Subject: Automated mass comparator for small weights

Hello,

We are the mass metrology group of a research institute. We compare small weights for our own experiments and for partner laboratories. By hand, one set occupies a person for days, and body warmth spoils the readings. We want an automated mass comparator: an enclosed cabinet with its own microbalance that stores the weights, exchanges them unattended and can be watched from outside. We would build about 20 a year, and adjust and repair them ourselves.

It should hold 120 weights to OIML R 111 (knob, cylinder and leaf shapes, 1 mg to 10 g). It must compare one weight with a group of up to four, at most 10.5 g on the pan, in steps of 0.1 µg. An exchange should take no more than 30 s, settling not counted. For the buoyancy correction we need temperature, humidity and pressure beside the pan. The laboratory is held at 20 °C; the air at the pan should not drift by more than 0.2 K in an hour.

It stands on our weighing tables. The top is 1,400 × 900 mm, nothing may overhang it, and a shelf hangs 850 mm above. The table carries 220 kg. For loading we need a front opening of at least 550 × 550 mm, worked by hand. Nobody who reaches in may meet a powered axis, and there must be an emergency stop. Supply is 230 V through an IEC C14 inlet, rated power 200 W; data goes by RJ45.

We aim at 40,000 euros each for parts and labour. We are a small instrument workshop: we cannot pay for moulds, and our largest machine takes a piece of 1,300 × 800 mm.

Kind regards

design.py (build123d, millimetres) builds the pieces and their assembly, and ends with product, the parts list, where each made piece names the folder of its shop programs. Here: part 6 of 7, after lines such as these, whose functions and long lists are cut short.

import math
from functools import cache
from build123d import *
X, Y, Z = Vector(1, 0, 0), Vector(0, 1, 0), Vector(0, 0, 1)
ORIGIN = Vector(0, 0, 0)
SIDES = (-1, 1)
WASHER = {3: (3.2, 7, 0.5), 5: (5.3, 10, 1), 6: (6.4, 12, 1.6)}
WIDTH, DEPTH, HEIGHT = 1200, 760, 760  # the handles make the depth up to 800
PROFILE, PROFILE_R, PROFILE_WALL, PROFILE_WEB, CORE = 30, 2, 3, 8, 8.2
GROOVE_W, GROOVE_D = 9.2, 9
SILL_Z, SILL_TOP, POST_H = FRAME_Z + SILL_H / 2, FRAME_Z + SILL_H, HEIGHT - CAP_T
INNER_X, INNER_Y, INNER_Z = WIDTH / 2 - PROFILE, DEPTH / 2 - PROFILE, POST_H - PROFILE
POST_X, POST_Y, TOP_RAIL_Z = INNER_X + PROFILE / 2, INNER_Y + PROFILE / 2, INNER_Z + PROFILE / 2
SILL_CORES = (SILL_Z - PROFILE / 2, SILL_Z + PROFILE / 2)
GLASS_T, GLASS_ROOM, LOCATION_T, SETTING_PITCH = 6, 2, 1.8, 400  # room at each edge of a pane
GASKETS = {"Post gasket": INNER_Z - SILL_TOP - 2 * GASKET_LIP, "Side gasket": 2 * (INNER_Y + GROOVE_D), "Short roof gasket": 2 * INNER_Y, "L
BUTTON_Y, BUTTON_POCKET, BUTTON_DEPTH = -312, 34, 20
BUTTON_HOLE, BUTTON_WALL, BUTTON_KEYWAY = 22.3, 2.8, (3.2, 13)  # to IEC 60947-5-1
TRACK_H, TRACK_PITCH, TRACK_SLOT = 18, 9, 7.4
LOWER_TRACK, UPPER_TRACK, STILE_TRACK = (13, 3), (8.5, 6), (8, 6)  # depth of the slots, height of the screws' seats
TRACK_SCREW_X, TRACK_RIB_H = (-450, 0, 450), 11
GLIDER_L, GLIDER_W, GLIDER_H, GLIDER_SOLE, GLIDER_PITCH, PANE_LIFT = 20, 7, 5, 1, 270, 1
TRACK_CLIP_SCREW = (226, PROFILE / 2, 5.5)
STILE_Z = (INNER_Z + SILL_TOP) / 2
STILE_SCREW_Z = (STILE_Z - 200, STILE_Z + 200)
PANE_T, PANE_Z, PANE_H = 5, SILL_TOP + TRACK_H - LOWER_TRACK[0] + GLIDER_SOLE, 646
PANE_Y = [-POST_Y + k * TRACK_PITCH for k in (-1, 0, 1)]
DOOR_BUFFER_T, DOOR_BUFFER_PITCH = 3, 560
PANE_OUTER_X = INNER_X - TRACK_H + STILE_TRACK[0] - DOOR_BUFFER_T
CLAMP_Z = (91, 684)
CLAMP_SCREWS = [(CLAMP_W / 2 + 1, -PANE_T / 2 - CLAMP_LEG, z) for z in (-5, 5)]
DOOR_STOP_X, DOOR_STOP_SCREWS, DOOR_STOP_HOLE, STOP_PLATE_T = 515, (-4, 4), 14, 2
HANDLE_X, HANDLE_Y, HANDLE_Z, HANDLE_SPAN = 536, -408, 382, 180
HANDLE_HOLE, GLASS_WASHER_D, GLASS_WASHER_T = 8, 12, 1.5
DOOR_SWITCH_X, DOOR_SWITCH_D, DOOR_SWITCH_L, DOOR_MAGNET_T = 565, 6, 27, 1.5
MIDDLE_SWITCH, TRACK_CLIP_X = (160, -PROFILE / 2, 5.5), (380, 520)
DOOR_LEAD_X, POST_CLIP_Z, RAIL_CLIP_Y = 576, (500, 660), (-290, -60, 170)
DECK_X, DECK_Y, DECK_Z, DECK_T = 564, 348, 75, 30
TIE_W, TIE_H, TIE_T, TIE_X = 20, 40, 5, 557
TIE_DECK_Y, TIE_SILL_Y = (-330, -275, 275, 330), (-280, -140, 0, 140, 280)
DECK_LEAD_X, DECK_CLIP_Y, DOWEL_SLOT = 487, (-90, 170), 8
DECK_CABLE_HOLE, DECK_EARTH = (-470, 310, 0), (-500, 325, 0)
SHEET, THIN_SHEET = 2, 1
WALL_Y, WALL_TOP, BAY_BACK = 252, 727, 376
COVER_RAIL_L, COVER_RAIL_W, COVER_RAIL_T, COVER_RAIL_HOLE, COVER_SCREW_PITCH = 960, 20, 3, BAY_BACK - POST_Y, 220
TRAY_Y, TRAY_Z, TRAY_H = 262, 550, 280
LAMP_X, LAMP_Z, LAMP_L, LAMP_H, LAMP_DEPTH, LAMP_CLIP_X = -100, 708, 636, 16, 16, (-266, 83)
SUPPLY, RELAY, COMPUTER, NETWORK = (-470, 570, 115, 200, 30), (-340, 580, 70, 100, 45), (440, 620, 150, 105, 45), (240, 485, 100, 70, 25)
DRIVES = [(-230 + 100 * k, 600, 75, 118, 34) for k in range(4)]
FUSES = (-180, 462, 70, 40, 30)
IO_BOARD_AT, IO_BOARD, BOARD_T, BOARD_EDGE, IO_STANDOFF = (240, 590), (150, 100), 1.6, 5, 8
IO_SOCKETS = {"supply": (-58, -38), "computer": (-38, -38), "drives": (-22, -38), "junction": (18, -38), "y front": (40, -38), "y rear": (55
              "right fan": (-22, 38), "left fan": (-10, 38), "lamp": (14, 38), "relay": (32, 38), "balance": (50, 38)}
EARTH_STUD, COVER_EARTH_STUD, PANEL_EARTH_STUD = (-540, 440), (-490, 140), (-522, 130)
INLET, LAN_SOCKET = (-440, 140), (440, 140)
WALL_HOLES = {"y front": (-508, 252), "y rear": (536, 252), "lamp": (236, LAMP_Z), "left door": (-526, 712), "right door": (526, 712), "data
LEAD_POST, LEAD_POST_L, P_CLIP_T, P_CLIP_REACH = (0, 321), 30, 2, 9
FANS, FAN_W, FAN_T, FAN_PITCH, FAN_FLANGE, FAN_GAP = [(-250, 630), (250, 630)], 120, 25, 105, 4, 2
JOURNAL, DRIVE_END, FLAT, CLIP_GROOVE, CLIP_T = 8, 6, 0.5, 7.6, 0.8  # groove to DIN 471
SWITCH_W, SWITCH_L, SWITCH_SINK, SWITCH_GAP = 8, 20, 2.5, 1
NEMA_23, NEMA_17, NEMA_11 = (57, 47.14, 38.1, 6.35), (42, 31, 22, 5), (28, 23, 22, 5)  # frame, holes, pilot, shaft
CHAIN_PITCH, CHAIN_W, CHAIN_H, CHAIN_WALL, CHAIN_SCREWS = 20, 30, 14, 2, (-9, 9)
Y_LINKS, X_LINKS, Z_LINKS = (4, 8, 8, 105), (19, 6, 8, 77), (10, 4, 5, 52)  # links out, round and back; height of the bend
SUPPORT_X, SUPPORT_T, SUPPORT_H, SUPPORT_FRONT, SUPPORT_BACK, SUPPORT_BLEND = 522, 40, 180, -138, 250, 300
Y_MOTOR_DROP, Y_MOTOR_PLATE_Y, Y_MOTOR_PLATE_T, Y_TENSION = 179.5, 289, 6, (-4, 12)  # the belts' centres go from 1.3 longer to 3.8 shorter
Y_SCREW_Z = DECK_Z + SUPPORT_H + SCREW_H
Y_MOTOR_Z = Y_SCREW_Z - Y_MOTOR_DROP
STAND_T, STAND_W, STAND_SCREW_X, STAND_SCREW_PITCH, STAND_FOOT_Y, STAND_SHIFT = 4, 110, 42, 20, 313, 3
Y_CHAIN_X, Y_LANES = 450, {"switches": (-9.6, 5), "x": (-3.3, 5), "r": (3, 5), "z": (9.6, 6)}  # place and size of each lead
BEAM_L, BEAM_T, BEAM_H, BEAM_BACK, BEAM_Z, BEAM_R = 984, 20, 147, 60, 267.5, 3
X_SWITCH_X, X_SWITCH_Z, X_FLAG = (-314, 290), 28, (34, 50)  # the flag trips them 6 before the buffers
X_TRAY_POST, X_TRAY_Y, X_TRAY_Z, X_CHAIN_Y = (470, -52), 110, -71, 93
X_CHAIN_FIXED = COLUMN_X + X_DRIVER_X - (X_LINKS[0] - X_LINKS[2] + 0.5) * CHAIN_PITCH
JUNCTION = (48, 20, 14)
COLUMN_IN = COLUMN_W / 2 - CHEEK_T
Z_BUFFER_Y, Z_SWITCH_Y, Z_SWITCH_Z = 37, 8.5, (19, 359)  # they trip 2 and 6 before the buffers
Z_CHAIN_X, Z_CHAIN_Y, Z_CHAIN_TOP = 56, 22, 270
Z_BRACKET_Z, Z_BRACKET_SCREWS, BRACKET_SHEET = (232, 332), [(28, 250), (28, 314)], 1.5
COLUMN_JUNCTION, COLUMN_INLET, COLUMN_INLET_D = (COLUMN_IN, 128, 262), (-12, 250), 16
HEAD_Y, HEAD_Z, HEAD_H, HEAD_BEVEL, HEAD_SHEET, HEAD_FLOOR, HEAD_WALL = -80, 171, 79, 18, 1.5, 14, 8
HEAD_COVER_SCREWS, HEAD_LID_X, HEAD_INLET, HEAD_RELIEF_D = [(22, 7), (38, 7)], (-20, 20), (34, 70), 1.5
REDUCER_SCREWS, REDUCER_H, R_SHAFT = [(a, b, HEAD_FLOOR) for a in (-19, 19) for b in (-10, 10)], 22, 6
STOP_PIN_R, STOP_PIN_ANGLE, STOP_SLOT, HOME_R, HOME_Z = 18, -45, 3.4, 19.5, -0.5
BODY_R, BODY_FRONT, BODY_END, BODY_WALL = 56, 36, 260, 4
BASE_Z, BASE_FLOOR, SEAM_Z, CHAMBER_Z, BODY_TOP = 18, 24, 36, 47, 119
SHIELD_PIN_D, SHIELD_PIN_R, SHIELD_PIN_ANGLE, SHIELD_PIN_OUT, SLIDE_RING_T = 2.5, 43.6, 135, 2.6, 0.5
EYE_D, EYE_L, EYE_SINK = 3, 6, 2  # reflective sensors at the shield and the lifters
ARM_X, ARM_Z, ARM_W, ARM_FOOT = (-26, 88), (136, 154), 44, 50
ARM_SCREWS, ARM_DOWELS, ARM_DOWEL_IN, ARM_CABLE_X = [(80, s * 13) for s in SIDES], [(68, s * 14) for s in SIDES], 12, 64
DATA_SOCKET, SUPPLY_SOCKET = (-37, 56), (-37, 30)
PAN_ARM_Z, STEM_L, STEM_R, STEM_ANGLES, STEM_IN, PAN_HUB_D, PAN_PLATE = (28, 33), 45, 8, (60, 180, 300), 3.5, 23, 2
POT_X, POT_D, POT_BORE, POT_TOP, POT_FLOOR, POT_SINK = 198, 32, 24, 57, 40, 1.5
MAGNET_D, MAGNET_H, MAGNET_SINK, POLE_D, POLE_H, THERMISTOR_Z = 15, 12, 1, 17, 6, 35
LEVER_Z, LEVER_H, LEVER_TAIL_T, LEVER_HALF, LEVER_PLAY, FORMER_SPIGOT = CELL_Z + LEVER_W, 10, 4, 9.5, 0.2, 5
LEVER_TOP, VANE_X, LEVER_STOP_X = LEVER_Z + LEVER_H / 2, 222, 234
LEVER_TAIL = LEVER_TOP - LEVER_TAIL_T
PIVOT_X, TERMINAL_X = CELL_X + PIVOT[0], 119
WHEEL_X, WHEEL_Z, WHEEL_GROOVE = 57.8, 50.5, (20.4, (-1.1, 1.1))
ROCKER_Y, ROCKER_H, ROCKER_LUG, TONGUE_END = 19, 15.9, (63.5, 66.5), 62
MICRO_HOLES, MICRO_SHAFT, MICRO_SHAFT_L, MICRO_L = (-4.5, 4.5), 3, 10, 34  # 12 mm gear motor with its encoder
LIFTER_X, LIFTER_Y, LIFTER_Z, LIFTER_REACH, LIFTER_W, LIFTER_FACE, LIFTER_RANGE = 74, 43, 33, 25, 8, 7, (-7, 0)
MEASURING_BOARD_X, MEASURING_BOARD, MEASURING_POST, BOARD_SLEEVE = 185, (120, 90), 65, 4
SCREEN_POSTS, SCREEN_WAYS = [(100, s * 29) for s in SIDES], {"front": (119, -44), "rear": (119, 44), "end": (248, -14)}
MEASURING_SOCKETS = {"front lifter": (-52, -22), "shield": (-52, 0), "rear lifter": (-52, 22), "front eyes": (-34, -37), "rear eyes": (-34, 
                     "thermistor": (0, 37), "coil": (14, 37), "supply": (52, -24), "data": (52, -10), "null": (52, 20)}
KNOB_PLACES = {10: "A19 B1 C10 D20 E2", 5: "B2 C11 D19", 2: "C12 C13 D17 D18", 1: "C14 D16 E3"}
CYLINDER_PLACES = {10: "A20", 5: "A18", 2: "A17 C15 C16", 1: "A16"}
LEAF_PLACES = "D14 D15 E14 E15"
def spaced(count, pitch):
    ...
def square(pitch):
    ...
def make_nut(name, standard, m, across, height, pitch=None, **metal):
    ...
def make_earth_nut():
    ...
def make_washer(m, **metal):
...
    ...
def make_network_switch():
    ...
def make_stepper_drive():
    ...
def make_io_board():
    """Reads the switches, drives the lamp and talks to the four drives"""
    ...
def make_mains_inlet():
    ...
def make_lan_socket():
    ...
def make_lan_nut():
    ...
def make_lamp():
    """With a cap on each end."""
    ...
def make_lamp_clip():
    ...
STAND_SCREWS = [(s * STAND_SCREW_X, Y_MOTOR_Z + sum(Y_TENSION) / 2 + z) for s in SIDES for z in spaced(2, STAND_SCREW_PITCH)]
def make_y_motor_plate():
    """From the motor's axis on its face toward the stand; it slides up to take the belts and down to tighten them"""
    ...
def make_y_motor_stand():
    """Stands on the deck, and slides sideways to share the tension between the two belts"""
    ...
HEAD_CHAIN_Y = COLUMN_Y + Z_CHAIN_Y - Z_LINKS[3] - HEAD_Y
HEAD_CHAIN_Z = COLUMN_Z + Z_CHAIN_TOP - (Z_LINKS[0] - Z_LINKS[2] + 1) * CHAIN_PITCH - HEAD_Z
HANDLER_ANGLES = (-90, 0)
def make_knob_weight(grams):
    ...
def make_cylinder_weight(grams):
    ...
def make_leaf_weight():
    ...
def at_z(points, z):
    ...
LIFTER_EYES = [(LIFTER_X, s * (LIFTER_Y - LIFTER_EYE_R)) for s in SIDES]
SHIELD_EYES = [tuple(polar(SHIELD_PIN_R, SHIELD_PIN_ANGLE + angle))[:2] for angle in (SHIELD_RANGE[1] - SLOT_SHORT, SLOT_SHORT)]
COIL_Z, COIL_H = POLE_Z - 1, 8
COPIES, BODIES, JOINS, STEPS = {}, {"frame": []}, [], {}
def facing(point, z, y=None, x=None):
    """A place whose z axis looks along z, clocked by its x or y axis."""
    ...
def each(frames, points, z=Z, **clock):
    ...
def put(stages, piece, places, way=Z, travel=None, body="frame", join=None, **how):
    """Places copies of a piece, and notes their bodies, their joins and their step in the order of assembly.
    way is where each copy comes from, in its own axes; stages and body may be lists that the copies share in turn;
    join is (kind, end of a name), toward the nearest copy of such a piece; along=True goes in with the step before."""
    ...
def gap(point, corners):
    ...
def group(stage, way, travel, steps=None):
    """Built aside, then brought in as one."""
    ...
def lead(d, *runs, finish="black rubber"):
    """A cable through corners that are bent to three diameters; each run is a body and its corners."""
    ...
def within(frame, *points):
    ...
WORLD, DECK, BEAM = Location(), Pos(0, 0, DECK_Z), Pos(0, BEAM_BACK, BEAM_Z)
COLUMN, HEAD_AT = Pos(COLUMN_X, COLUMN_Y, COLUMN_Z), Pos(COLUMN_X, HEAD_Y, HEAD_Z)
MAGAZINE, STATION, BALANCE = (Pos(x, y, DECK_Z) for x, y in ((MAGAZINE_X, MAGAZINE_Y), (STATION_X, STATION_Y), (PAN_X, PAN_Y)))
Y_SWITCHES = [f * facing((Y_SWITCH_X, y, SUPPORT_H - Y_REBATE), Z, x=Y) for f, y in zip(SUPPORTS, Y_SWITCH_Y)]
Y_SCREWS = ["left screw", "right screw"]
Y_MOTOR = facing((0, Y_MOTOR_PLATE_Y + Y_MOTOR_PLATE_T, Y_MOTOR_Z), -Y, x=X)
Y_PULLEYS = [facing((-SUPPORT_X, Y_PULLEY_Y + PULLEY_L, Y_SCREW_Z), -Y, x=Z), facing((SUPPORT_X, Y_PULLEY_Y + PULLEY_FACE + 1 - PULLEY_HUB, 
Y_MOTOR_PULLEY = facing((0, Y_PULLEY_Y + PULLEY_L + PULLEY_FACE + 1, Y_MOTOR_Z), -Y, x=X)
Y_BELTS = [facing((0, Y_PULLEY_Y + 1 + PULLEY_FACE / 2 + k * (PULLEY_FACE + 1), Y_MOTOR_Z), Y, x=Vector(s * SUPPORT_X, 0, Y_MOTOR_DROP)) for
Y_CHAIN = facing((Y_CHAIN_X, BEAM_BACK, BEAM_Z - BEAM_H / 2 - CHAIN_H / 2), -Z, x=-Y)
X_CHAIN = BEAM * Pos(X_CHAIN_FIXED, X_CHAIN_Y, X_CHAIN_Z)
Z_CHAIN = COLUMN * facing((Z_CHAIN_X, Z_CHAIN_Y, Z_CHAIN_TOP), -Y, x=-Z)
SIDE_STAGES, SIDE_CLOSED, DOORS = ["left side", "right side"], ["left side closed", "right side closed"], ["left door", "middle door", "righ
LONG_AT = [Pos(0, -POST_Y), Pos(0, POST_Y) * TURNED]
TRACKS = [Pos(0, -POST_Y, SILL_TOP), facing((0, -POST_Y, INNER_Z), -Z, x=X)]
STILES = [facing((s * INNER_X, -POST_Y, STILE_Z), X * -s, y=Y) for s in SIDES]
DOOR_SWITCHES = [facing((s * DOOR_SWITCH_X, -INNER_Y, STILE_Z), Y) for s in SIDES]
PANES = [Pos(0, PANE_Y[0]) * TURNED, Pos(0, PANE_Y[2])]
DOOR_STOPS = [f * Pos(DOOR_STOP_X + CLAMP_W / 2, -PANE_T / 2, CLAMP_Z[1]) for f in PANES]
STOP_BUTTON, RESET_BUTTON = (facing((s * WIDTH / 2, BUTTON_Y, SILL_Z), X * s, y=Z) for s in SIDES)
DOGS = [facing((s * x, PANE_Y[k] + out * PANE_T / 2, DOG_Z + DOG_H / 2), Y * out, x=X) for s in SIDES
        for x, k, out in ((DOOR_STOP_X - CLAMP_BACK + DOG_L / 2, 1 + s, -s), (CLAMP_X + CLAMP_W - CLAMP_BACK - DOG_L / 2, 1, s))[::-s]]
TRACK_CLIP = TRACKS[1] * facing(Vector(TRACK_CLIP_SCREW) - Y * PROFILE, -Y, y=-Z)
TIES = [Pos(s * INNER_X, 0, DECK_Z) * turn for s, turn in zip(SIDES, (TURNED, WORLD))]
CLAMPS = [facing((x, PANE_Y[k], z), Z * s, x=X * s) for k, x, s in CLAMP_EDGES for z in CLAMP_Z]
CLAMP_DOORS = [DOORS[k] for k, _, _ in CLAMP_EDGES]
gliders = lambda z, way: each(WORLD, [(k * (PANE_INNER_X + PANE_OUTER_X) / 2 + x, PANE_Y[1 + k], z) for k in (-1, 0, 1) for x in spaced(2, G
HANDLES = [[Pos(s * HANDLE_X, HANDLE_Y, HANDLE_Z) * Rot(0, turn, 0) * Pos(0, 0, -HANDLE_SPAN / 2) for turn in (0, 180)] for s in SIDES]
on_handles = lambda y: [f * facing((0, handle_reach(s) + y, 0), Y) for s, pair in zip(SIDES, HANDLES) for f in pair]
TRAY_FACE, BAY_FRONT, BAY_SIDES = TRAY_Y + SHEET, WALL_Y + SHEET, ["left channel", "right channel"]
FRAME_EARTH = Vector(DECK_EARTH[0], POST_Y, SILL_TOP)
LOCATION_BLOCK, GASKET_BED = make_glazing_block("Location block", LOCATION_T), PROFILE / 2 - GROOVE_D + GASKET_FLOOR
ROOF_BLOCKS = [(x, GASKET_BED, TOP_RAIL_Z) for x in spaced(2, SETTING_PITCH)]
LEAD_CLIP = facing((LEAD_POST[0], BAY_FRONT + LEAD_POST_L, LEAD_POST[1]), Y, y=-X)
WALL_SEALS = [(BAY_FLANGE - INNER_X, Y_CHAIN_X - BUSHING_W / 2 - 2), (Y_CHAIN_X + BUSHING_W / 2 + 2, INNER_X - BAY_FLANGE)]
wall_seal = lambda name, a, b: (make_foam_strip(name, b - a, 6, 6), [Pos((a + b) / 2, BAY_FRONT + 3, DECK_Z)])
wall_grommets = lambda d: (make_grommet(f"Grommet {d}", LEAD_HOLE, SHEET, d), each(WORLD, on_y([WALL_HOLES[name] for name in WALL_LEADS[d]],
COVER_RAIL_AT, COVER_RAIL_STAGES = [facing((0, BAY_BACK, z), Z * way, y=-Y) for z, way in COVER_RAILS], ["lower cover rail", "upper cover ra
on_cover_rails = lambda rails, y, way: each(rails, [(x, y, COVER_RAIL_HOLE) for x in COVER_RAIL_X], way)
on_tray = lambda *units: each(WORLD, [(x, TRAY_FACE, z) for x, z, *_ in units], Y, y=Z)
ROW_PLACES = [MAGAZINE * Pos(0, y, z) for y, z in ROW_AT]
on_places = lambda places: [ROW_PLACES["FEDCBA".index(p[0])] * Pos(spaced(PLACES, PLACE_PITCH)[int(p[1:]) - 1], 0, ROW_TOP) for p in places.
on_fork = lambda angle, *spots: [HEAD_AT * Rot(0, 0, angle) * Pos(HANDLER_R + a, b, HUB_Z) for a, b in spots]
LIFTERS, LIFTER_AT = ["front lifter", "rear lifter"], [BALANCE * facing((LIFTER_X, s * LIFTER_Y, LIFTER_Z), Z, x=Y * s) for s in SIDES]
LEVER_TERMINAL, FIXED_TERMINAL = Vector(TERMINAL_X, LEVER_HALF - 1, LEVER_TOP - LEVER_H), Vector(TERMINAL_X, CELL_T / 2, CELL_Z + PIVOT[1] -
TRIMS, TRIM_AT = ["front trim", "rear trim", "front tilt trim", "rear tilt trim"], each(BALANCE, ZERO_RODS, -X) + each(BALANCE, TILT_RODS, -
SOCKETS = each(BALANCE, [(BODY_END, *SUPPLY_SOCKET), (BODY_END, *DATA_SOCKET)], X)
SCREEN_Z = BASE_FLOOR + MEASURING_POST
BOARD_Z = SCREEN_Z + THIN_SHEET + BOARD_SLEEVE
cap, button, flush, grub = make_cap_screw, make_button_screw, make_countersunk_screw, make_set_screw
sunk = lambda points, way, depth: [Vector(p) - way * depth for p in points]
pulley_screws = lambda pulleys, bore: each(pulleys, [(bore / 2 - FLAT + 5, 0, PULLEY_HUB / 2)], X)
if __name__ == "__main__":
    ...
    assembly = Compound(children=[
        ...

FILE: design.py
        *put(SIDE_CLOSED, make_door_switch(), DOOR_SWITCHES, join=("glue", "Door stile")),  # Door switch
        *put(SIDE_CLOSED, make_cable_clip("Lead clip", 4, 3.2), each(WORLD, [(s * DOOR_LEAD_X, -INNER_Y, z) for s in SIDES for z in POST_CLIP_Z], Y, x=Z), join=("glue", " post")),  # Lead clip
        *put(SIDE_CLOSED, make_cable_clip("Lead clip", 4, 3.2), each(WORLD, [(s * DOOR_LEAD_X, y, INNER_Z) for s in SIDES for y in RAIL_CLIP_Y], -Z, x=Y), join=("glue", "Side top rail")),  # Lead clip
        *put("left side closed", make_stop_button_body(), [STOP_BUTTON]),  # Stop button body
        *put("left side closed", make_stop_button_head(), [STOP_BUTTON], body="stop button", along=True),  # Stop button head
        *put("right side closed", make_reset_button_body(), [RESET_BUTTON]),  # Reset button body
        *put("right side closed", make_reset_button_head(), [RESET_BUTTON], body="reset button", along=True),  # Reset button head
        *put(SIDE_CLOSED, make_stop_button_nut(), each([STOP_BUTTON, RESET_BUTTON], [(0, 0, -BUTTON_WALL)], -Z), travel=50),  # Stop button nut
        *put(SIDE_CLOSED, make_deck_tie(), TIES, -X),  # Deck tie
        *put(SIDE_CLOSED, flush(5, 16), each(TIES, [(-TIE_T, y, SILL_CORES[1] - DECK_Z) for y in TIE_SILL_Y], -X)),  # Countersunk screw M5x16
        *put(SIDE_CLOSED, make_foam_strip("Side seal", GASKETS["Post gasket"], 10, (PROFILE - GLASS_T) / 2), [facing((s * (POST_X - GLASS_T / 2), BAY_FRONT + 10, STILE_Z), X * -s, x=Z) for s in SIDES], join=("glue", "Side glass")),  # Side seal
        *put(SIDE_CLOSED, make_door_buffer(), [f * Pos(z, s * TRACK_PITCH, TRACK_H - STILE_TRACK[0]) for s, f in zip(SIDES, STILES) for z in spaced(2, DOOR_BUFFER_PITCH)], travel=20, join=("glue", "Door stile")),  # Door buffer
        *put("front and back", make_sill("Long sill"), [f * Pos(0, 0, SILL_Z) for f in LONG_AT[:1]], X, 40),  # Long sill
        *put("front and back", make_sill("Long sill"), [f * Pos(0, 0, SILL_Z) for f in LONG_AT[1:]], -X, 40),  # Long sill
        *put("front and back", make_top_rail(True), [f * Pos(0, 0, TOP_RAIL_Z) for f in LONG_AT[:1]], X, 40),  # Long top rail
        *put("front and back", make_top_rail(True), [f * Pos(0, 0, TOP_RAIL_Z) for f in LONG_AT[1:]], -X, 40),  # Long top rail
        *put("front and back", make_gasket("Long roof gasket"), each(LONG_AT, [(0, PROFILE / 2 - GROOVE_D, TOP_RAIL_Z)], Y, x=X), join=("glue", "Long top rail")),  # Long roof gasket
        *put("front and back", LOCATION_BLOCK, each(LONG_AT, ROOF_BLOCKS, Y, x=X), travel=20, join=("glue", "Long roof gasket")),  # Location block
        *put("front and back", make_roof_glass(), [Pos(0, 0, TOP_RAIL_Z)], X),  # Roof glass
        *put("front and back", make_roof_seal(), [Pos(0, WALL_Y + 5, WALL_TOP)], -Z, join=("glue", "Roof glass")),  # Roof seal
        *put("front and back", make_door_track(False), TRACKS[:1], X),  # Lower door track
        *put("front and back", make_door_track(True), TRACKS[1:], X),  # Upper door track
        *put("front and back", button(3, 8), each(TRACKS[0], [(x, 0, LOWER_TRACK[1]) for x in TRACK_SCREW_X]), travel=30),  # Button screw M3x8
        *put("front and back", cap(3, 12), each(TRACKS[1], [(x, 0, UPPER_TRACK[1]) for x in TRACK_SCREW_X]), travel=30),  # Cap screw M3x12
        *put("front and back", make_door_switch(), each(TRACKS[1], [MIDDLE_SWITCH], -Y), join=("glue", "Upper door track")),  # Door switch
        *put("cabinet closed", grub(4, 10), [p for f in LONG_AT for p in each(f, [(x, 0, POST_H - 2) for x in connector_screw_x(2 * INNER_X, False)]) + each(f, [(x, PROFILE / 2 - 2, z) for x in connector_screw_x(2 * INNER_X, False) for z in SILL_CORES], Y)]),  # Set screw M4x10
        *put("cabinet closed", button(3, 35), each(TRACKS[1], [TRACK_CLIP_SCREW], Y)),  # Button screw M3x35
        *put("cabinet closed", make_p_clip(3), [TRACK_CLIP]),  # P-clip 3
        *put("cabinet closed", make_nut("Clip nut", "ISO4032 M3", 3, 5.5, 2.4), [TRACK_CLIP * Pos(0, 0, P_CLIP_T)]),  # Clip nut
        *put("cabinet closed", make_cable_clip("Lead clip", 4, 3.2), each(TRACKS[1], [(x, *MIDDLE_SWITCH[1:]) for x in TRACK_CLIP_X], -Y, x=X), join=("glue", "Upper door track")),  # Lead clip
        *put("cabinet closed", make_toothed_washer(3), [Pos(FRAME_EARTH)]),  # Toothed washer M3
        *put("cabinet closed", cap(3, 6), [Pos(FRAME_EARTH + Z * 0.5)]),  # Cap screw M3x6
        # doors
        *put(DOORS[::2], make_outer_pane(), [f * Pos(0, 0, PANE_Z) for f in PANES], body=DOORS[::2]),  # Outer pane
        *put(DOORS[1], make_middle_pane(), [Pos(0, PANE_Y[1], PANE_Z)], body=DOORS[1]),  # Middle pane
        *put(DOORS, make_pane_glider("Lower glider", GLIDER_H), gliders(PANE_Z - GLIDER_SOLE, Z), -Z, body=DOORS, join=("glue", " pane")),  # Lower glider
        *put(DOORS, make_pane_glider("Upper glider", UPPER_TRACK[0] - PANE_LIFT), gliders(INNER_Z - TRACK_H + UPPER_TRACK[0] - PANE_LIFT, -Z), -Z, body=DOORS, join=("glue", " pane")),  # Upper glider
        *put(CLAMP_DOORS, make_pane_clamp(), CLAMPS, -X, body=CLAMP_DOORS, join=("glue", " pane")),  # Pane clamp
        *put(CLAMP_DOORS, make_glass_screw(), each(CLAMPS, CLAMP_SCREWS, -Y), body=CLAMP_DOORS),  # Glass screw
        *put(DOORS[::2], make_door_stop(), DOOR_STOPS, -Y, body=DOORS[::2]),  # Door stop
        *put(DOORS[::2], make_stop_plate(), each(DOOR_STOPS, [(0, PANE_T, 0)], Y, y=Z), body=DOORS[::2]),  # Stop plate

        *put(DOORS[::2], button(3, 10), each(DOOR_STOPS, [(0, PANE_T + STOP_PLATE_T, z) for z in DOOR_STOP_SCREWS], Y), body=DOORS[::2]),  # Button screw M3x10
        *put(CLAMP_DOORS, make_door_dog(), DOGS, body=CLAMP_DOORS, join=("glue", " pane")),  # Door dog
        *put(DOORS[::2], make_door_magnet(), [f * Pos(PANE_OUTER_X, 0, STILE_Z) for f in PANES], X, body=DOORS[::2], join=("glue", "Outer pane")),  # Door magnet
        *put(DOORS[1], make_door_magnet(), [facing((MIDDLE_SWITCH[0], PANE_Y[1], PANE_Z + PANE_H), X, x=Z)], X, body=DOORS[1], join=("glue", "Middle pane")),  # Door magnet
        *put(DOORS[::2], make_pane_shoe(), [facing((s * (INNER_X - TRACK_H - 6), PANE_Y[1 + s] - PANE_T / 2, CLAMP_Z[0] + 2), -Y, x=X) for s in SIDES], body=DOORS[::2], join=("glue", "Outer pane")),  # Pane shoe
        *put("left handle", make_handle_bracket(-1), HANDLES[0][:1], body=DOORS[0]),  # Left handle bracket
        *put("right handle", make_handle_bracket(1), HANDLES[1][:1], body=DOORS[2]),  # Right handle bracket
        *put(["left handle", "right handle"], make_grip(), [Pos(s * HANDLE_X, HANDLE_Y, HANDLE_Z) for s in SIDES], travel=20, body=DOORS[::2]),  # Grip
        *put("left handle", make_handle_bracket(-1), HANDLES[0][1:], -Z, body=DOORS[0]),  # Left handle bracket
        *put("right handle", make_handle_bracket(1), HANDLES[1][1:], -Z, body=DOORS[2]),  # Right handle bracket
        *put(DOORS[::2], make_glass_washer(), on_handles(0), -Z, body=DOORS[::2]),  # Glass washer
        *put(DOORS[::2], make_glass_bush(), on_handles(GLASS_WASHER_T + PANE_T), body=DOORS[::2]),  # Glass bush
        *put(["left handle set", "right handle set"], button(4, 16), on_handles(2 * GLASS_WASHER_T + PANE_T), body=DOORS[::2]),  # Button screw M4x16
        *put("cabinet set", flush(5, 16), each(DECK, TIE_SCREWS)),  # Countersunk screw M5x16
        # rear bay
        *put("bay", make_rear_panel(), [Pos(0, WALL_Y)]),  # Rear panel
        *put("bay", make_insulating_mat(), [Pos(0, BAY_FRONT)], Y, join=("glue", "Rear panel")),  # Insulating mat
        *put("bay", *wall_seal("Long wall seal", *WALL_SEALS[0]), Y, join=("glue", "Rear panel")),  # Long wall seal
        *put("bay", *wall_seal("Short wall seal", *WALL_SEALS[1]), Y, join=("glue", "Rear panel")),  # Short wall seal
        *put("bay", *wall_grommets(2.5), in_place="opened"),  # Grommet 2.5
        *put("bay", *wall_grommets(3), in_place="opened"),  # Grommet 3
        *put("bay", *wall_grommets(4), in_place="opened"),  # Grommet 4
        *put("bay", make_cable_bushing(), [Pos(Y_CHAIN_X, WALL_Y, DECK_Z)], in_place="opened"),  # Cable bushing
        *put("bay", make_earth_stud(8), each(WORLD, on_y([PANEL_EARTH_STUD], WALL_Y), Y), -Z, join=("press", "Rear panel")),  # Earth stud M4x8
        *put("bay", make_toothed_washer(4), each(WORLD, on_y([PANEL_EARTH_STUD], BAY_FRONT), Y), travel=20),  # Toothed washer M4
        *put("bay", make_earth_nut(), each(WORLD, on_y([PANEL_EARTH_STUD], BAY_FRONT + 0.5), Y)),  # Earth nut
        *put("bay", make_clinch_nut(3), each(WORLD, [(x, BAY_FRONT, LAMP_Z) for x in LAMP_CLIP_X], Y), join=("press", "Rear panel")),  # Clinch nut M3
        *put(BAY_SIDES[0], make_bay_side(-1), [Pos(-INNER_X, BAY_FRONT)]),  # Left bay side
        *put(BAY_SIDES[1], make_bay_side(1), [Pos(INNER_X, BAY_FRONT)]),  # Right bay side
        *put(BAY_SIDES, make_clinch_nut(5), each(WORLD, on_y(WALL_SCREWS, BAY_FRONT + SHEET), Y), join=("press", "bay side")),  # Clinch nut M5
        *put(BAY_SIDES, make_clinch_nut(5), each(WORLD, on_y(COVER_SCREWS, BAY_BACK - SHEET), -Y), join=("press", "bay side")),  # Clinch nut M5
        *put(BAY_SIDES, make_standoff(), each(WORLD, on_y(TRAY_SCREWS, BAY_FRONT), Y), -Z, join=("press", "bay side")),  # Standoff
        *put("bay closed", button(5, 8), each(WORLD, on_y(WALL_SCREWS, WALL_Y), -Y)),  # Button screw M5x8
        *put("bay", make_lamp_clip(), [Pos(x, WALL_Y, LAMP_Z) for x in LAMP_CLIP_X], -Y),  # Lamp clip
        *put("bay", button(3, 6), each(WORLD, [(x, WALL_Y - 2, LAMP_Z) for x in LAMP_CLIP_X], -Y), travel=25),  # Button screw M3x6
        *put("bay", make_lamp(), [Pos(LAMP_X, WALL_Y - 4, LAMP_Z)], -Y),  # Lamp
        *put("tray", make_control_tray(), [Pos(0, TRAY_Y, TRAY_Z)]),  # Control tray
        *put("tray", make_standoff(), each(WORLD, on_y(IO_BOARD_SCREWS, TRAY_Y), Y), -Z, join=("press", "Control tray")),  # Standoff
        *put("tray", make_earth_stud(), each(WORLD, on_y([EARTH_STUD], TRAY_Y), Y), -Z, join=("press", "Control tray")),  # Earth stud M4x12
        *put("tray", make_clinch_nut(3), each(WORLD, on_y(CONTROL_SCREWS, TRAY_Y), -Y), join=("press", "Control tray")),  # Clinch nut M3
        *put("controls", cap(3, 8), each(WORLD, on_y(TRAY_SCREWS, TRAY_FACE), Y), travel=130),  # Cap screw M3x8
        *put("controls", make_toothed_washer(4), each(WORLD, on_y([EARTH_STUD], TRAY_FACE), Y), travel=20),  # Toothed washer M4
        *put("controls", make_earth_nut(), each(WORLD, on_y([EARTH_STUD], TRAY_FACE + 0.5), Y)),  # Earth nut
        *put("controls", make_power_supply(), on_tray(SUPPLY)),  # Power supply
        *put("controls", make_fuse_block(), on_tray(FUSES)),  # Fuse block
        *put("controls", make_safety_relay(), on_tray(RELAY)),  # Safety relay
        *put("controls", make_stepper_drive(), on_tray(*DRIVES)),  # Stepper drive
        *put("controls", make_computer(), on_tray(COMPUTER)),  # Computer
        *put("controls", make_network_switch(), on_tray(NETWORK)),  # Network switch
        *put("controls", make_io_board(), each(WORLD, on_y([IO_BOARD_AT], TRAY_Y + IO_STANDOFF), Y, y=Z)),  # IO board
        *put("controls", cap(3, 6), each(WORLD, on_y(CONTROL_SCREWS, TRAY_FACE + 2) + on_y(IO_BOARD_SCREWS, TRAY_Y + IO_STANDOFF + BOARD_T), Y)),  # Cap screw M3x6
        *put("controls", make_spacer(5, LEAD_POST_L, False), each(WORLD, on_y([LEAD_POST], BAY_FRONT), Y)),  # Spacer M5x30
        *put("controls", make_p_clip(5), [LEAD_CLIP]),  # P-clip 5
        *put("controls", button(5, 10), each(WORLD, on_y([LEAD_POST], WALL_Y), -Y) + [LEAD_CLIP * Pos(0, 0, P_CLIP_T)]),  # Button screw M5x10
        *put("y stand", make_y_motor_stand(), [WORLD], Y, 130),  # Y motor stand
        *put("y stand", make_washer(6), each(DECK, sunk(STAND_BOLTS, -Z, STAND_T))),  # Washer M6
        *put("y stand", cap(6, 16), each(DECK, sunk(STAND_BOLTS, -Z, STAND_T + WASHER[6][2]))),  # Cap screw M6x16
        *put(COVER_RAIL_STAGES, make_cover_rail(), COVER_RAIL_AT),  # Cover rail
        *put(COVER_RAIL_STAGES, make_clinch_nut(5), on_cover_rails(COVER_RAIL_AT, COVER_RAIL_T, Y), join=("press", "Cover rail")),  # Clinch nut M5
        *put("cover rails set", cap(3, 8), each(COVER_RAIL_AT[0], COVER_RAIL_FEET), path=[[0, 0, 30], [0, 60, 0]]),  # Cap screw M3x8
        *put("cover rails closed", cap(3, 8), each(COVER_RAIL_AT[1], COVER_RAIL_FEET), path=[[0, 0, -30], [0, 60, 0]]),  # Cap screw M3x8
        *put("y motor", make_y_motor_plate(), [Pos(0, Y_MOTOR_PLATE_Y, Y_MOTOR_Z)]),  # Y motor plate
        *put("y motor", make_stator(57), [Y_MOTOR], -Z, 40),  # Stator 57
        *put("y motor", make_rotor(57), [Y_MOTOR], -Z, body="y rotor", along=True),  # Rotor 57
        *put("y motor", cap(4, 10), each(Y_MOTOR, at_z(square(NEMA_23[1]), -5), -Z)),  # Cap screw M4x10
        *put("y motor", make_pulley("Y motor pulley", NEMA_23[3], 2), [Y_MOTOR_PULLEY], body="y rotor"),  # Y motor pulley
        *put("y motor", grub(3, 5), pulley_screws(Y_MOTOR_PULLEY, NEMA_23[3]), body="y rotor"),  # Set screw M3x5
        *put("bay set", make_washer(5), each(WORLD, on_y(STAND_SCREWS, Y_MOTOR_PLATE_Y + Y_MOTOR_PLATE_T), Y)),  # Washer M5
        *put("bay set", cap(5, 12), each(WORLD, on_y(STAND_SCREWS, Y_MOTOR_PLATE_Y + Y_MOTOR_PLATE_T + WASHER[5][2]), Y)),  # Cap screw M5x12
        *put("bay set", button(3, 8), [facing((s * (INNER_X - SHEET), POST_Y, z), X * -s) for s in SIDES for z in STILE_SCREW_Z], travel=50),  # Button screw M3x8
        *put("bay set", make_shaft_seal(), each(WORLD, [(s * SUPPORT_X, BAY_FRONT, Y_SCREW_Z) for s in SIDES], Y), travel=40, join=("glue", "Rear panel")),  # Shaft seal
        *put("bay set", make_pulley("Screw pulley", DRIVE_END), Y_PULLEYS[:1], -Z, body=Y_SCREWS[0]),  # Screw pulley
        *put("bay set", make_pulley("Screw pulley", DRIVE_END), Y_PULLEYS[1:], body=Y_SCREWS[1]),  # Screw pulley
        *put("bay set", grub(3, 5), pulley_screws(Y_PULLEYS, DRIVE_END), body=Y_SCREWS),  # Set screw M3x5
        *put("bay set", make_belt("Y belt", math.hypot(SUPPORT_X, Y_MOTOR_DROP)), Y_BELTS, in_place="wound"),  # Y belt
        *put("bay set", make_toothed_washer(4), each(DECK, [DECK_EARTH])),  # Toothed washer M4
        *put("bay set", cap(4, 8), each(DECK, sunk([DECK_EARTH], -Z, 0.5))),  # Cap screw M4x8
        *put("rear cover", make_rear_cover(), [Pos(0, BAY_BACK)]),  # Rear cover
        *put("rear cover", make_clinch_nut(3), each(WORLD, on_y(INLET_SCREWS, BAY_BACK), -Y), join=("press", "Rear cover")),  # Clinch nut M3
        *put("rear cover", make_earth_stud(), each(WORLD, on_y([COVER_EARTH_STUD], BAY_BACK + SHEET), -Y), -Z, join=("press", "Rear cover")),  # Earth stud M4x12
        *put("rear cover", make_toothed_washer(4), each(WORLD, on_y([COVER_EARTH_STUD], BAY_BACK), -Y), travel=20),  # Toothed washer M4
        *put("rear cover", make_earth_nut(), each(WORLD, on_y([COVER_EARTH_STUD], BAY_BACK - 0.5), -Y)),  # Earth nut
        *put("rear cover", make_mains_inlet(), each(WORLD, on_y([INLET], BAY_BACK + SHEET), Y, y=Z)),  # Mains inlet
        *put("rear cover", button(3, 8), each(WORLD, on_y(INLET_SCREWS, BAY_BACK + SHEET + 3), Y)),  # Button screw M3x8
        *put("rear cover", make_lan_socket(), each(WORLD, on_y([LAN_SOCKET], BAY_BACK + SHEET), Y, y=Z)),  # LAN socket
        *put("rear cover", make_lan_nut(), each(WORLD, on_y([LAN_SOCKET], BAY_BACK), -Y), travel=30),  # LAN nut
        *put("rear cover", make_fan_mount(), each(WORLD, on_y(FAN_SCREWS, BAY_BACK), -Y)),  # Fan mount
        *put("rear cover", make_fan(), each(WORLD, on_y(FANS, BAY_BACK - FAN_GAP), -Y, x=X)),  # Fan
        *put("cover rib set", button(5, 8), on_cover_rails(COVER_RAIL_AT[2], -SHEET, -Y)),  # Button screw M5x8
        *put("last", button(5, 8), each(WORLD, on_y(COVER_SCREWS, BAY_BACK + SHEET), Y) + on_cover_rails(COVER_RAIL_AT[:2], -SHEET, -Y)),  # Button screw M5x8
        # weights
        *put("weights", make_knob_weight(10), on_places(KNOB_PLACES[10]), travel=10, join=("rests", "Comb row")),  # Knob weight 10 g
        *put("weights", make_knob_weight(5), on_places(KNOB_PLACES[5]), travel=10, join=("rests", "Comb row")),  # Knob weight 5 g
        *put("weights", make_knob_weight(2), on_places(KNOB_PLACES[2]), travel=10, join=("rests", "Comb row")),  # Knob weight 2 g
        *put("weights", make_knob_weight(1), on_places(KNOB_PLACES[1]), travel=10, join=("rests", "Comb row")),  # Knob weight 1 g
        *put("weights", make_cylinder_weight(10), on_places(CYLINDER_PLACES[10]), travel=10, join=("rests", "Comb row")),  # Cylinder weight 10 g
        *put("weights", make_cylinder_weight(5), on_places(CYLINDER_PLACES[5]), travel=10, join=("rests", "Comb row")),  # Cylinder weight 5 g
        *put("weights", make_cylinder_weight(2), on_places(CYLINDER_PLACES[2]), travel=10, join=("rests", "Comb row")),  # Cylinder weight 2 g
        *put("weights", make_cylinder_weight(1), on_places(CYLINDER_PLACES[1]), travel=10, join=("rests", "Comb row")),  # Cylinder weight 1 g
        *put("weights", make_leaf_weight(), on_places(LEAF_PLACES), travel=10, join=("rests", "Comb row")),  # Leaf weight
        *put("weights", make_knob_weight(10), on_fork(HANDLER_ANGLES[0], (0, 0)), travel=10, body="hub", join=("rests", "Single handler")),  # Knob weight 10 g
        *put("weights", make_knob_weight(5), on_fork(HANDLER_ANGLES[1], (0, 0)), travel=10, body="hub", join=("rests", "Multi handler")),  # Knob weight 5 g
        *put("weights", make_knob_weight(2), on_fork(HANDLER_ANGLES[1], (-4, 8.4), (4, -8.4)), travel=10, body="hub", join=("rests", "Multi handler")),  # Knob weight 2 g
        *put("weights", make_knob_weight(1), on_fork(HANDLER_ANGLES[1], (-10, 0)), travel=10, body="hub", join=("rests", "Multi handler")),  # Knob weight 1 g
    ])

    def hinge(name, on, at, axis, **more):
        return {"name": name, "type": "hinge", "on": on, "moves": name, "at": list(at.position), "axis": list(axis), **more}

    def slide(name, on, moves, at, axis, limits, **more):
        return {"name": name, "type": "slide", "on": on, "moves": moves, "at": list(at.position), "axis": list(axis), "range": list(limits), **more}

    def terminal(unit, x=0):
        return Vector(unit[0] + x, TRAY_FACE + 15, unit[1] - unit[3] / 2 - 10)

    def below(p, z, y=None):
        return Vector(p.X, y or p.Y, z)

    def wire(d, a, b, z, **more):
        """Between two terminals on the tray, hanging down to z."""
        return lead(d, ("frame", a, below(a, z), below(b, z), b), **more)

    def io(name):
        """Out of a socket of the I/O board."""
        x, z = IO_SOCKETS[name]
        return [Vector(IO_BOARD_AT[0] - x, y, IO_BOARD_AT[1] + z) for y in (TRAY_Y + IO_STANDOFF + BOARD_T, 305)]

    def to_terminal(start, end, z):
        return [*start, below(start[-1], z), below(end, z, start[-1].Y), below(end, z), end]

    def fan_lead(x, z, end):
        start = Vector(x, BAY_BACK - FAN_GAP - FAN_T / 2, z - FAN_W / 2)
        return lead(3, ("frame", start, below(start, 545), below(start, 545, 330), below(end, end.Z, 330), end))

    def through(frame, links, lane):
        """A lead's corners in a chain: up to the end of the bend, and in the last link."""
        pins = within(frame, *(p + Y * lane for p in chain_pins(*links)))
        return [pins[0], *pins[links[0]:links[0] + links[1] + 1]], pins[-2:]

    def y_lead(name, start, *onward):
        """From the bay, along the deck and up the Y chain to the beam."""
        lane, d = Y_LANES[name]
        (upper, lower), last = through(Y_CHAIN, Y_LINKS, -lane), start[-1]
        return lead(d, ("frame", *start, (lower[0].X, last.Y, last.Z), (lower[0].X, last.Y, lower[0].Z), *lower[::-1]), ("beam", *upper[::-1]), *onward)

    def x_chain(x, z, lane, dx, dz):
        """From under the tray, along its back, round into the X chain, and through the grommet to the column's junction."""
        chain, end = through(X_CHAIN, X_LINKS, lane)
        y, back, turn = COLUMN_JUNCTION[1] + 0.75 * lane, BEAM_BACK + X_TRAY_Y + SHEET + 4.1, X_CHAIN_FIXED - 110 + 2 * lane
        inlet = within(COLUMN, (COLUMN_INLET[0] + dx, y, COLUMN_INLET[1] + dz), (COLUMN_IN - JUNCTION[2], y, COLUMN_INLET[1] + dz))
        return (("beam", (x, 192, 187), (x - 45, back, z), (turn + 70, back, z), (turn, 200, 240), (turn, chain[0].Y, 240), (X_CHAIN_FIXED - 75, chain[0].Y, 240), chain[0] - X * 15, *chain),
                ("column", *end, (inlet[0].X, end[0].Y, end[0].Z), (inlet[0].X, end[0].Y, inlet[0].Z), *inlet))

    def z_lead(lane, dy, dz, *last):
        x, (_, y, z), top = Z_CHAIN_X + lane, COLUMN_JUNCTION, HEAD_CHAIN_Z + CHAIN_PITCH + 14
        (chain, end), inlet = through(Z_CHAIN, Z_LINKS, lane), (HEAD_INLET[0] + dy, HEAD_INLET[1] + dz)
        return lead(3, ("column", *within(COLUMN, (COLUMN_IN, y, z - lane), (x, y, z - lane), (x, y, Z_BRACKET_Z[1]), (x, Z_CHAIN_Y, Z_BRACKET_Z[1])), *chain),
                    ("head", *end, *within(HEAD_AT, (x, HEAD_CHAIN_Y, top), (x, 43, top), (x, 43, inlet[1]), (39, *inlet), (24, *inlet), *last)), finish="#d8d5cf plastic")

    def end_link(place):
        """The copy of a chain's end link, and its screws."""
        middle = (place * Pos(CHAIN_PITCH / 2, 0, 0)).position
        return [copy for label in COPIES if label.startswith(("Chain end", "Button screw")) for copy, box in COPIES[label].items() if gap(middle, box) < 10]

    def earth(*points):
        return lead(3, ("frame", *points), finish="#9bc53d plastic")

    def along_deck(hole, lane, x, back):
        """From beside the comparator, inside the right support, through a grommet into the bay."""
        z, middle = DECK_Z + 3.2, DECK_LEAD_X + lane
        return [(x, -220, z), (x, lane - 150, z), (middle, lane - 150, z), (middle, 195, z), *on_y([WALL_HOLES[hole]], 230), *on_y([WALL_HOLES[hole]], back)]

    def in_balance(d, socket_name, *points, way=None, pin=ORIGIN):
        """Up through a hole in the heat screen, and from above into a socket of the measuring board."""
        end = Vector(*MEASURING_SOCKETS[socket_name], BOARD_Z + BOARD_T) + X * MEASURING_BOARD_X + pin
        points = [*points, *(Vector(*SCREEN_WAYS[way], z) + pin for z in (SCREEN_Z - 16, LOOM) if way)]
        return lead(d, ("frame", *within(BALANCE, *points, below(end, Vector(points[-1]).Z), end)), finish="grey plastic")

    LOOM = BOARD_Z + 14
    R_SOCKET = (NEMA_11[0] / 2, 0, HEAD_FLOOR + REDUCER_H + MOTORS[28][1] - 3)

    # Rails: 100-240 V AC from the fused inlet to the power supply; earth to tray, rear cover, rear panel, deck and frame, each at a stud or screw of its own;
    # 24 V 8.8 A from the supply to the fuse block, and from there 6.3 A through the safety relay to drives 1 to 4, 2 A each to the computer and the I/O board,
    # and 0.5 A to the network switch. The I/O board gives the comparator 6.5 V behind 0.5 A, and a second 6.5 V for its motors through the relay.
    # Y motor and encoder: drive 1, direct. X: drive 2, Y chain. Z with its brake: drive 3, Y and X chains.
    # R: drive 4, all three chains. The drives are limited to 1.4 A a phase for Y and X, 0.8 for Z and 0.2 for R.
    # The Y switches reach the I/O board directly, the others by the two junctions; the board also lights the lamp,
    # and runs the two fans, which it stops from the shutting of the shield to the end of each reading.
    # The stop button and the three door switches (the middle one looped through the right one) open the safety relay's two channels: all seven motors lose their power,
    # the Z brake falls in, and the I/O board is told. Only the reset button closes the relay again.
    # The comparator's coil, sensors, climate probe and three small motors end on its measuring board. Ring terminals and the leads' plugs aren't drawn
    CABLES = [
        lead(6, ("frame", (INLET[0], BAY_BACK - 48, INLET[1]), (INLET[0], 300, INLET[1]), (INLET[0], 300, 340), below(terminal(SUPPLY, -40), 400), terminal(SUPPLY, -40))),
        earth((INLET[0] - 8, BAY_BACK - 48, INLET[1] + 14), (INLET[0] - 8, 314, INLET[1] + 14), (EARTH_STUD[0], 314, 340), *on_y([EARTH_STUD], 314), *on_y([EARTH_STUD], TRAY_Y + 12)),
        earth(*on_y([(INLET[0] - 8, INLET[1])], BAY_BACK - 48), *on_y([(INLET[0] - 8, INLET[1]), COVER_EARTH_STUD], 314), *on_y([COVER_EARTH_STUD], BAY_BACK - 10)),
        earth(*on_y([EARTH_STUD], TRAY_Y + 12), *on_y([EARTH_STUD, PANEL_EARTH_STUD], 292), *on_y([PANEL_EARTH_STUD], WALL_Y + 8)),
        earth(*on_y([PANEL_EARTH_STUD], WALL_Y + 8), *on_y([PANEL_EARTH_STUD], 284), (*DECK_EARTH[:2], 110), (*DECK_EARTH[:2], DECK_Z + 4.5)),
        earth((*DECK_EARTH[:2], DECK_Z + 4.5), (*DECK_EARTH[:2], 100), below(FRAME_EARTH, 100), FRAME_EARTH + Z * 3.5),
        wire(5, terminal(SUPPLY, 45), terminal(FUSES, -18), 390),
        wire(5, terminal(FUSES, -27), terminal(RELAY, -24), 402),
        wire(4, terminal(FUSES, 27), terminal(NETWORK, -35), 416),
        wire(4, terminal(FUSES, 18), terminal(COMPUTER, 40), 404),
        lead(4, ("frame", *to_terminal(io("supply"), terminal(FUSES, 9), 396))),
        *(fan_lead(*fan, io(name)[0]) for fan, name in zip(FANS, ("left fan", "right fan"))),
        lead(4, ("frame", *io("relay"), *to_terminal([below(io("relay")[1], 675), below(terminal(RELAY, 17), 675, 318)], terminal(RELAY, 17), 480)), finish="grey plastic"),
        *(wire(5, terminal(a, 24), terminal(b, -24), 500) for a, b in zip([RELAY, *DRIVES], DRIVES)),
        *(wire(3, terminal(a, 12), terminal(b, -12), 488, finish="grey plastic") for a, b in zip(DRIVES, DRIVES[1:])),
        lead(3, ("frame", *to_terminal(io("drives"), terminal(DRIVES[3], 12), 488)), finish="grey plastic"),
        lead(4, ("frame", *to_terminal(io("computer"), terminal(COMPUTER, -50), 530)), finish="grey plastic"),
        wire(5, terminal(NETWORK, 35), terminal(COMPUTER, -25), 420, finish="#2c6fb7 plastic"),
        lead(5, ("frame", terminal(NETWORK, 10), below(terminal(NETWORK, 10), 380), (LAN_SOCKET[0], 335, 330), (LAN_SOCKET[0], 335, LAN_SOCKET[1]), (LAN_SOCKET[0], BAY_BACK - 20, LAN_SOCKET[1])), finish="#2c6fb7 plastic"),
        lead(5, ("frame", terminal(DRIVES[0]), below(terminal(DRIVES[0]), 505), below(terminal(DRIVES[0]), 440, 305), below(terminal(DRIVES[0]), 356, 305),
                 *within(LEAD_CLIP, *((x, P_CLIP_REACH, 3.6) for x in (-35, 35))), (0, 367, 200), (0, 367, Y_MOTOR_Z + NEMA_23[0] / 2))),
        y_lead("x", [terminal(DRIVES[1]), below(terminal(DRIVES[1]), 470), below(terminal(DRIVES[1]), 385, 314)], ("beam", (Y_CHAIN_X + Y_LANES["x"][0], 101, 187), (428, 101, 215), (428, 101, BEAM_Z - NEMA_23[0] / 2))),
        y_lead("z", [terminal(DRIVES[2]), below(terminal(DRIVES[2]), 470), below(terminal(DRIVES[2]), 375, 330)], *x_chain(Y_CHAIN_X + Y_LANES["z"][0], 215.5, 0, 0, 3.2)),
        y_lead("r", [terminal(DRIVES[3]), below(terminal(DRIVES[3]), 470), below(terminal(DRIVES[3]), 385, 322)], *x_chain(Y_CHAIN_X + Y_LANES["r"][0], 209, 8, -2.7, -2)),
        y_lead("switches", [*io("junction"), below(io("junction")[1], 395)], ("beam", (Y_CHAIN_X + Y_LANES["switches"][0], 95, 187), (384, 95, 183), (384, 95, 215.5), (384, BEAM_BACK + JUNCTION[2], 215.5))),
        lead(5, ("beam", (398, BEAM_BACK + JUNCTION[2], 215.5), (398, 104, 215.5), (398, 122, 187)), *x_chain(398, 203, -8, 2.7, -2)),

        lead(2.5, ("beam", *within(BEAM, (X_SWITCH_X[0] + 10, 4, X_SWITCH_Z), (X_SWITCH_X[0] + 25, 4, X_SWITCH_Z), (X_SWITCH_X[0] + 45, 2, 21.5), (312, 2, 21.5), (330, 2, 34), (382, 2, 34), (382, 4, -42)))),
        lead(2.5, ("beam", *within(BEAM, (X_SWITCH_X[1] + 10, 4, X_SWITCH_Z), (310, 4, X_SWITCH_Z), (325, 5, 38), (396, 5, 38), (396, 5, -42)))),
        *(lead(2.5, ("frame", *within(switch, (SWITCH_L / 2, 0, 2)), *on_y([WALL_HOLES[name], (WALL_HOLES[name][0], z)], 300), below(io(name)[1], z), *io(name)[::-1]))
          for switch, name, z in zip(Y_SWITCHES, ("y front", "y rear"), (355, 364))),
        lead(4, ("column", *within(COLUMN, (15, 128, 274), (-10, 128, 274), (-25.5, 106, 266), (-25.5, 92.5, 276), (-21, 92.5, 288)))),
        lead(2.5, ("column", *within(COLUMN, (-27, Z_SWITCH_Y, Z_SWITCH_Z[0] + 10), (-26.5, 20, 60), (-26.5, 20, 280), (-26.5, 68, 280), (-26.5, 134, 280), (15, 134, 280)))),
        lead(2.5, ("column", *within(COLUMN, (-27, Z_SWITCH_Y, Z_SWITCH_Z[1] - 10), (-26.5, 20, 320), (-26.5, 20, 292), (-26.5, 68, 292), (-26.5, 78, 274), (-26.5, 122, 270), (15, 122, 270)))),
        *(z_lead(lane, 1.6 * s, -0.9, (24, 2 * s, R_SOCKET[2]), (R_SOCKET[0], 2 * s, R_SOCKET[2])) for s, lane in zip(SIDES, (-8, 0))),
        z_lead(8, 0, 1.8, (0, HEAD_INLET[0], 66), (0, HOME_R, 50), (0, HOME_R, HOME_Z + 24)),
        *(lead(d, ("frame", *within(at, (0, -4, -BUTTON_DEPTH), (0, -4, -75)), (s * 525, 270, SILL_Z - 4), (x, 270, SILL_Z - 4), (x, DECK_CABLE_HOLE[1], SILL_Z - 4), (x, DECK_CABLE_HOLE[1], 300), below(end, 380, 310), below(end, 470), end))
          for s, d, at, x, end in zip(SIDES, (5, 3), (STOP_BUTTON, RESET_BUTTON), (DECK_CABLE_HOLE[0] - 2, DECK_CABLE_HOLE[0] + 2.8), (terminal(RELAY, -14), terminal(RELAY, -6)))),
        lead(3, ("frame", *within(TRACKS[1], MIDDLE_SWITCH, Vector(MIDDLE_SWITCH) - Y * 12, Vector(MIDDLE_SWITCH) + (24, -12, 0)), *within(TRACK_CLIP, *((x, P_CLIP_REACH, 2.6) for x in (16, -16))),
                 *((x, 2.6 - INNER_Y, INNER_Z - MIDDLE_SWITCH[2]) for x in (300, DOOR_SWITCH_X - 5)), (DOOR_SWITCH_X - 5, 2.6 - INNER_Y, STILE_Z + 60),
                 *((DOOR_SWITCH_X - 2, y - INNER_Y, STILE_Z + z) for y, z in ((13, 24), (13, 0), (0, 0))))),
        *(lead(3, ("frame", *to_terminal([Vector(p) for p in ((s * DOOR_SWITCH_X, -INNER_Y, STILE_Z), (s * DOOR_SWITCH_X, 9 - INNER_Y, STILE_Z), (s * DOOR_SWITCH_X, 9 - INNER_Y, STILE_Z + 22), (s * DOOR_LEAD_X, 2.6 - INNER_Y, STILE_Z + 60), (s * DOOR_LEAD_X, 2.6 - INNER_Y, INNER_Z - 2.6), (s * DOOR_LEAD_X, 195, INNER_Z - 2.6), (x, 220, z), (x, 325, z), (RELAY[0] + 6 + 5 * s, 325, z))], terminal(RELAY, 6 + 5 * s), 490)))
          for s, (x, z) in zip(SIDES, (WALL_HOLES["left door"], WALL_HOLES["right door"]))),
        lead(4, ("frame", (LAMP_X + LAMP_L / 2, WALL_Y - 12, LAMP_Z), (WALL_HOLES["lamp"][0], WALL_Y - 12, LAMP_Z), (WALL_HOLES["lamp"][0], 305, LAMP_Z), *io("lamp")[::-1]), finish="white plastic"),
        lead(4, ("frame", *within(SOCKETS[1], (0, 0, 52), (0, 0, 76)), *along_deck("data", -3, 560, 300), (505, 300, 190), (505, 300, 500), below(terminal(COMPUTER, 60), 530), terminal(COMPUTER, 60)), finish="#d8d8d8 plastic"),
        lead(3, ("frame", *within(SOCKETS[0], (0, 0, 32), (0, 0, 45)), (540, -250, DECK_Z + 3.2), *along_deck("balance", 3, 566, 335), (515, 335, 190), (515, 335, 685), below(io("balance")[1], 685, 335), below(io("balance")[1], io("balance")[1].Z, 335), io("balance")[0]), finish="#d8d8d8 plastic"),
        in_balance(2, "supply", (BODY_END - 6, *SUPPLY_SOCKET), (245, *SUPPLY_SOCKET), (245, -12.5, 50), way="end", pin=Y * 1.5),
        in_balance(2, "data", (BODY_END - 6, *DATA_SOCKET), (244.5, *DATA_SOCKET), (244.5, -22, 60), way="end", pin=Y * -1.5),
        in_balance(1.5, "null", (VANE_X, 6, 50), (VANE_X, 16, 50), (252, 16, 56), way="end", pin=X * 2),
        in_balance(1, "thermistor", (POT_X, POT_D / 2, THERMISTOR_Z), (POT_X, 47, THERMISTOR_Z), (124, 47, 50), way="rear", pin=Vector(1.7, 1.7)),
        # the coil's wires are glued along the lever arm; two slack gold ribbons, 0.2 x 0.01, cross to the fixed block beside the pivot
        *(lead(0.15, ("frame", *within(BALANCE, (POT_X + k, 11.2, COIL_Z + COIL_H), (POT_X + k, 11.2, COIL_Z + COIL_H + 3), (POT_X + k, 4.7, LEVER_TAIL + 2 + k), (186, 4.7, LEVER_TAIL + 2 + k),
                                       (183, LEVER_HALF + 0.2, LEVER_TAIL + 2 + k), (TERMINAL_X + 1.5, LEVER_HALF + 0.2, LEVER_TOP - 1 + k / 2), (TERMINAL_X + 0.5, LEVER_HALF + 0.2, LEVER_TERMINAL.Z - 1), LEVER_TERMINAL + (2 * k, 1, -1))), finish="copper") for k in SIDES),
        *(lead(0.05, ("frame", *within(BALANCE, LEVER_TERMINAL + (2 * k, 0, -2), LEVER_TERMINAL + (2 * k, 6, -4), FIXED_TERMINAL + (2 * k, 7, 2), FIXED_TERMINAL + (2 * k, 2, 0))), finish="gold") for k in SIDES),
        *(in_balance(0.6, "coil", FIXED_TERMINAL + (2 * k, 1, -1), FIXED_TERMINAL + (2 * k, 1, -7), (TERMINAL_X + k, 36, 46), way="rear", pin=Vector(-2, 1.3 * k)) for k in SIDES),
        *(in_balance(1.5, f"{side} lifter", (LIFTER_X + LIFTER_FACE + MICRO_L - 3, s * LIFTER_Y + k, LIFTER_Z + 5), (LIFTER_X + LIFTER_FACE + MICRO_L - 3, s * LIFTER_Y + k, 55), way=side, pin=Y * k)
          for s, side in zip(SIDES, ("front", "rear")) for k in SIDES),
        *(in_balance(1, f"{side} eyes", (x + EYE_D / 2, y, BASE_FLOOR + 1), (86, y, BASE_FLOOR + 1), (92, s * 34, BASE_FLOOR + 1), (121, s * 34, BASE_FLOOR + 1), way=side, pin=X * 2.4)
          for s, side, (x, y) in zip(SIDES, ("front", "rear"), LIFTER_EYES)),
        *(in_balance(1, f"{side} eyes", (*p, CHAMBER_Z - SHIELD_PIN_OUT - 1 - EYE_L), (*p, SEAM_Z - 5), (-9, s * 14, SEAM_Z - 5), (-2, s * 14.5, BASE_FLOOR + 0.6), (121, s * 14.5, BASE_FLOOR + 0.6), way=side, pin=Vector(1.7, -1.7))
          for s, side, p in zip(SIDES, ("front", "rear"), SHIELD_EYES)),
        *(in_balance(1.5, "shield", (WHEEL_X, k - 3, CHAMBER_Z + ROCKER_H + MICRO_L), (WHEEL_X, k - 3, LOOM - 2), pin=Y * k) for k in SIDES),
        # the probe's lead lies in a loop on the heat screen, so that the arm can be laid aside
        in_balance(2, "probe", (6, 0, ARM_Z[0] + 3), (ARM_CABLE_X, 0, ARM_Z[0] + 3), (ARM_CABLE_X, 0, LOOM + 1), (70, 36, 96), (90, 36, 96), (90, -36, 96), (110, -36, 96), (110, 30, LOOM + 2)),
    ]

    JOINS += [["Lamp-1", f"Lamp clip-{k}", "clamp"] for k in (1, 2)] + [["Hub-1", "Hub bearing inner ring-2", "press"]]
    JOINS += [["Pan-1", stem, "rests"] for stem in COPIES[f"Dowel 3x{STEM_L}"]]
    JOINS += [[pin, "Lever arm-1", "glue"] for pin in COPIES["Dowel 2.5x20"]]

    left_side = STEPS["left side"] + group("left front post", -Y, 60) + STEPS["left side closed"]
    right_side = STEPS["right side"] + group("right front post", -Y, 60) + STEPS["right side closed"]
    door = lambda side: STEPS[f"{side} door"] + group(f"{side} handle", -Y, 30) + STEPS[f"{side} handle set"]
    doors = STEPS["middle door"] + group("left door", -Y, 30, door("left")) + group("right door", Y, 90, door("right"))
    cabinet = left_side + STEPS["front and back"] + group("doors", X, WIDTH, doors) + group("right side", X, 60, right_side) + STEPS["cabinet closed"]
    gantry = (STEPS["x axis"] + STEPS["z guide"] + group("column top", Z, 140) + STEPS["z axis"] + group("column front", -Y, 40) + STEPS["covers"]
              + group("chain driver", Y, 30) + STEPS["gantry closed"])
    # the cell's bridges are milled away after "cell closed", when all that is screwed or pinned to its moving members is on
    cell = STEPS["cell"] + group("pan arm", -X, 20) + group("lever", Z, 50) + STEPS["cell closed"] + group(TRIMS[2], -Z, 50) + group(TRIMS[3], -Z, 50)
    chamber = STEPS["chamber"] + group("shield ring", Z, 30) + STEPS["chamber floor"] + group("shield drive", Z, 30) + STEPS["chamber closed"]
    comparator = (STEPS["comparator"] + group("adjusters", -Z, 20) + group("null post", Z, 50) + STEPS["null post set"] + STEPS["sockets"] + group(LIFTERS[0], Z, 30) + group(LIFTERS[1], Z, 30)
                  + group("cell", Z, 70, cell) + STEPS["cell set"] + STEPS["lock"] + STEPS["lifters set"] + group("chamber", Z, 50, chamber) + group(TRIMS[0], -X, 10) + group(TRIMS[1], -X, 10) + STEPS["balance"]
                  + group("housing", Z, 110) + group("sensor arm", Z, 30) + STEPS["balance closed"])
    bay = STEPS["bay"] + group(BAY_SIDES[0], -X, 40) + group(BAY_SIDES[1], X, 40) + STEPS["bay closed"] + group("tray", -Z, 630) + STEPS["controls"]
    rear_cover = STEPS["rear cover"] + group(COVER_RAIL_STAGES[2], -Y, 60) + STEPS["cover rib set"]
    ROW_B = ROW_PLACES[4].position
    DROP, ABOVE, DRAWN_BACK = 0.1, 5, 40
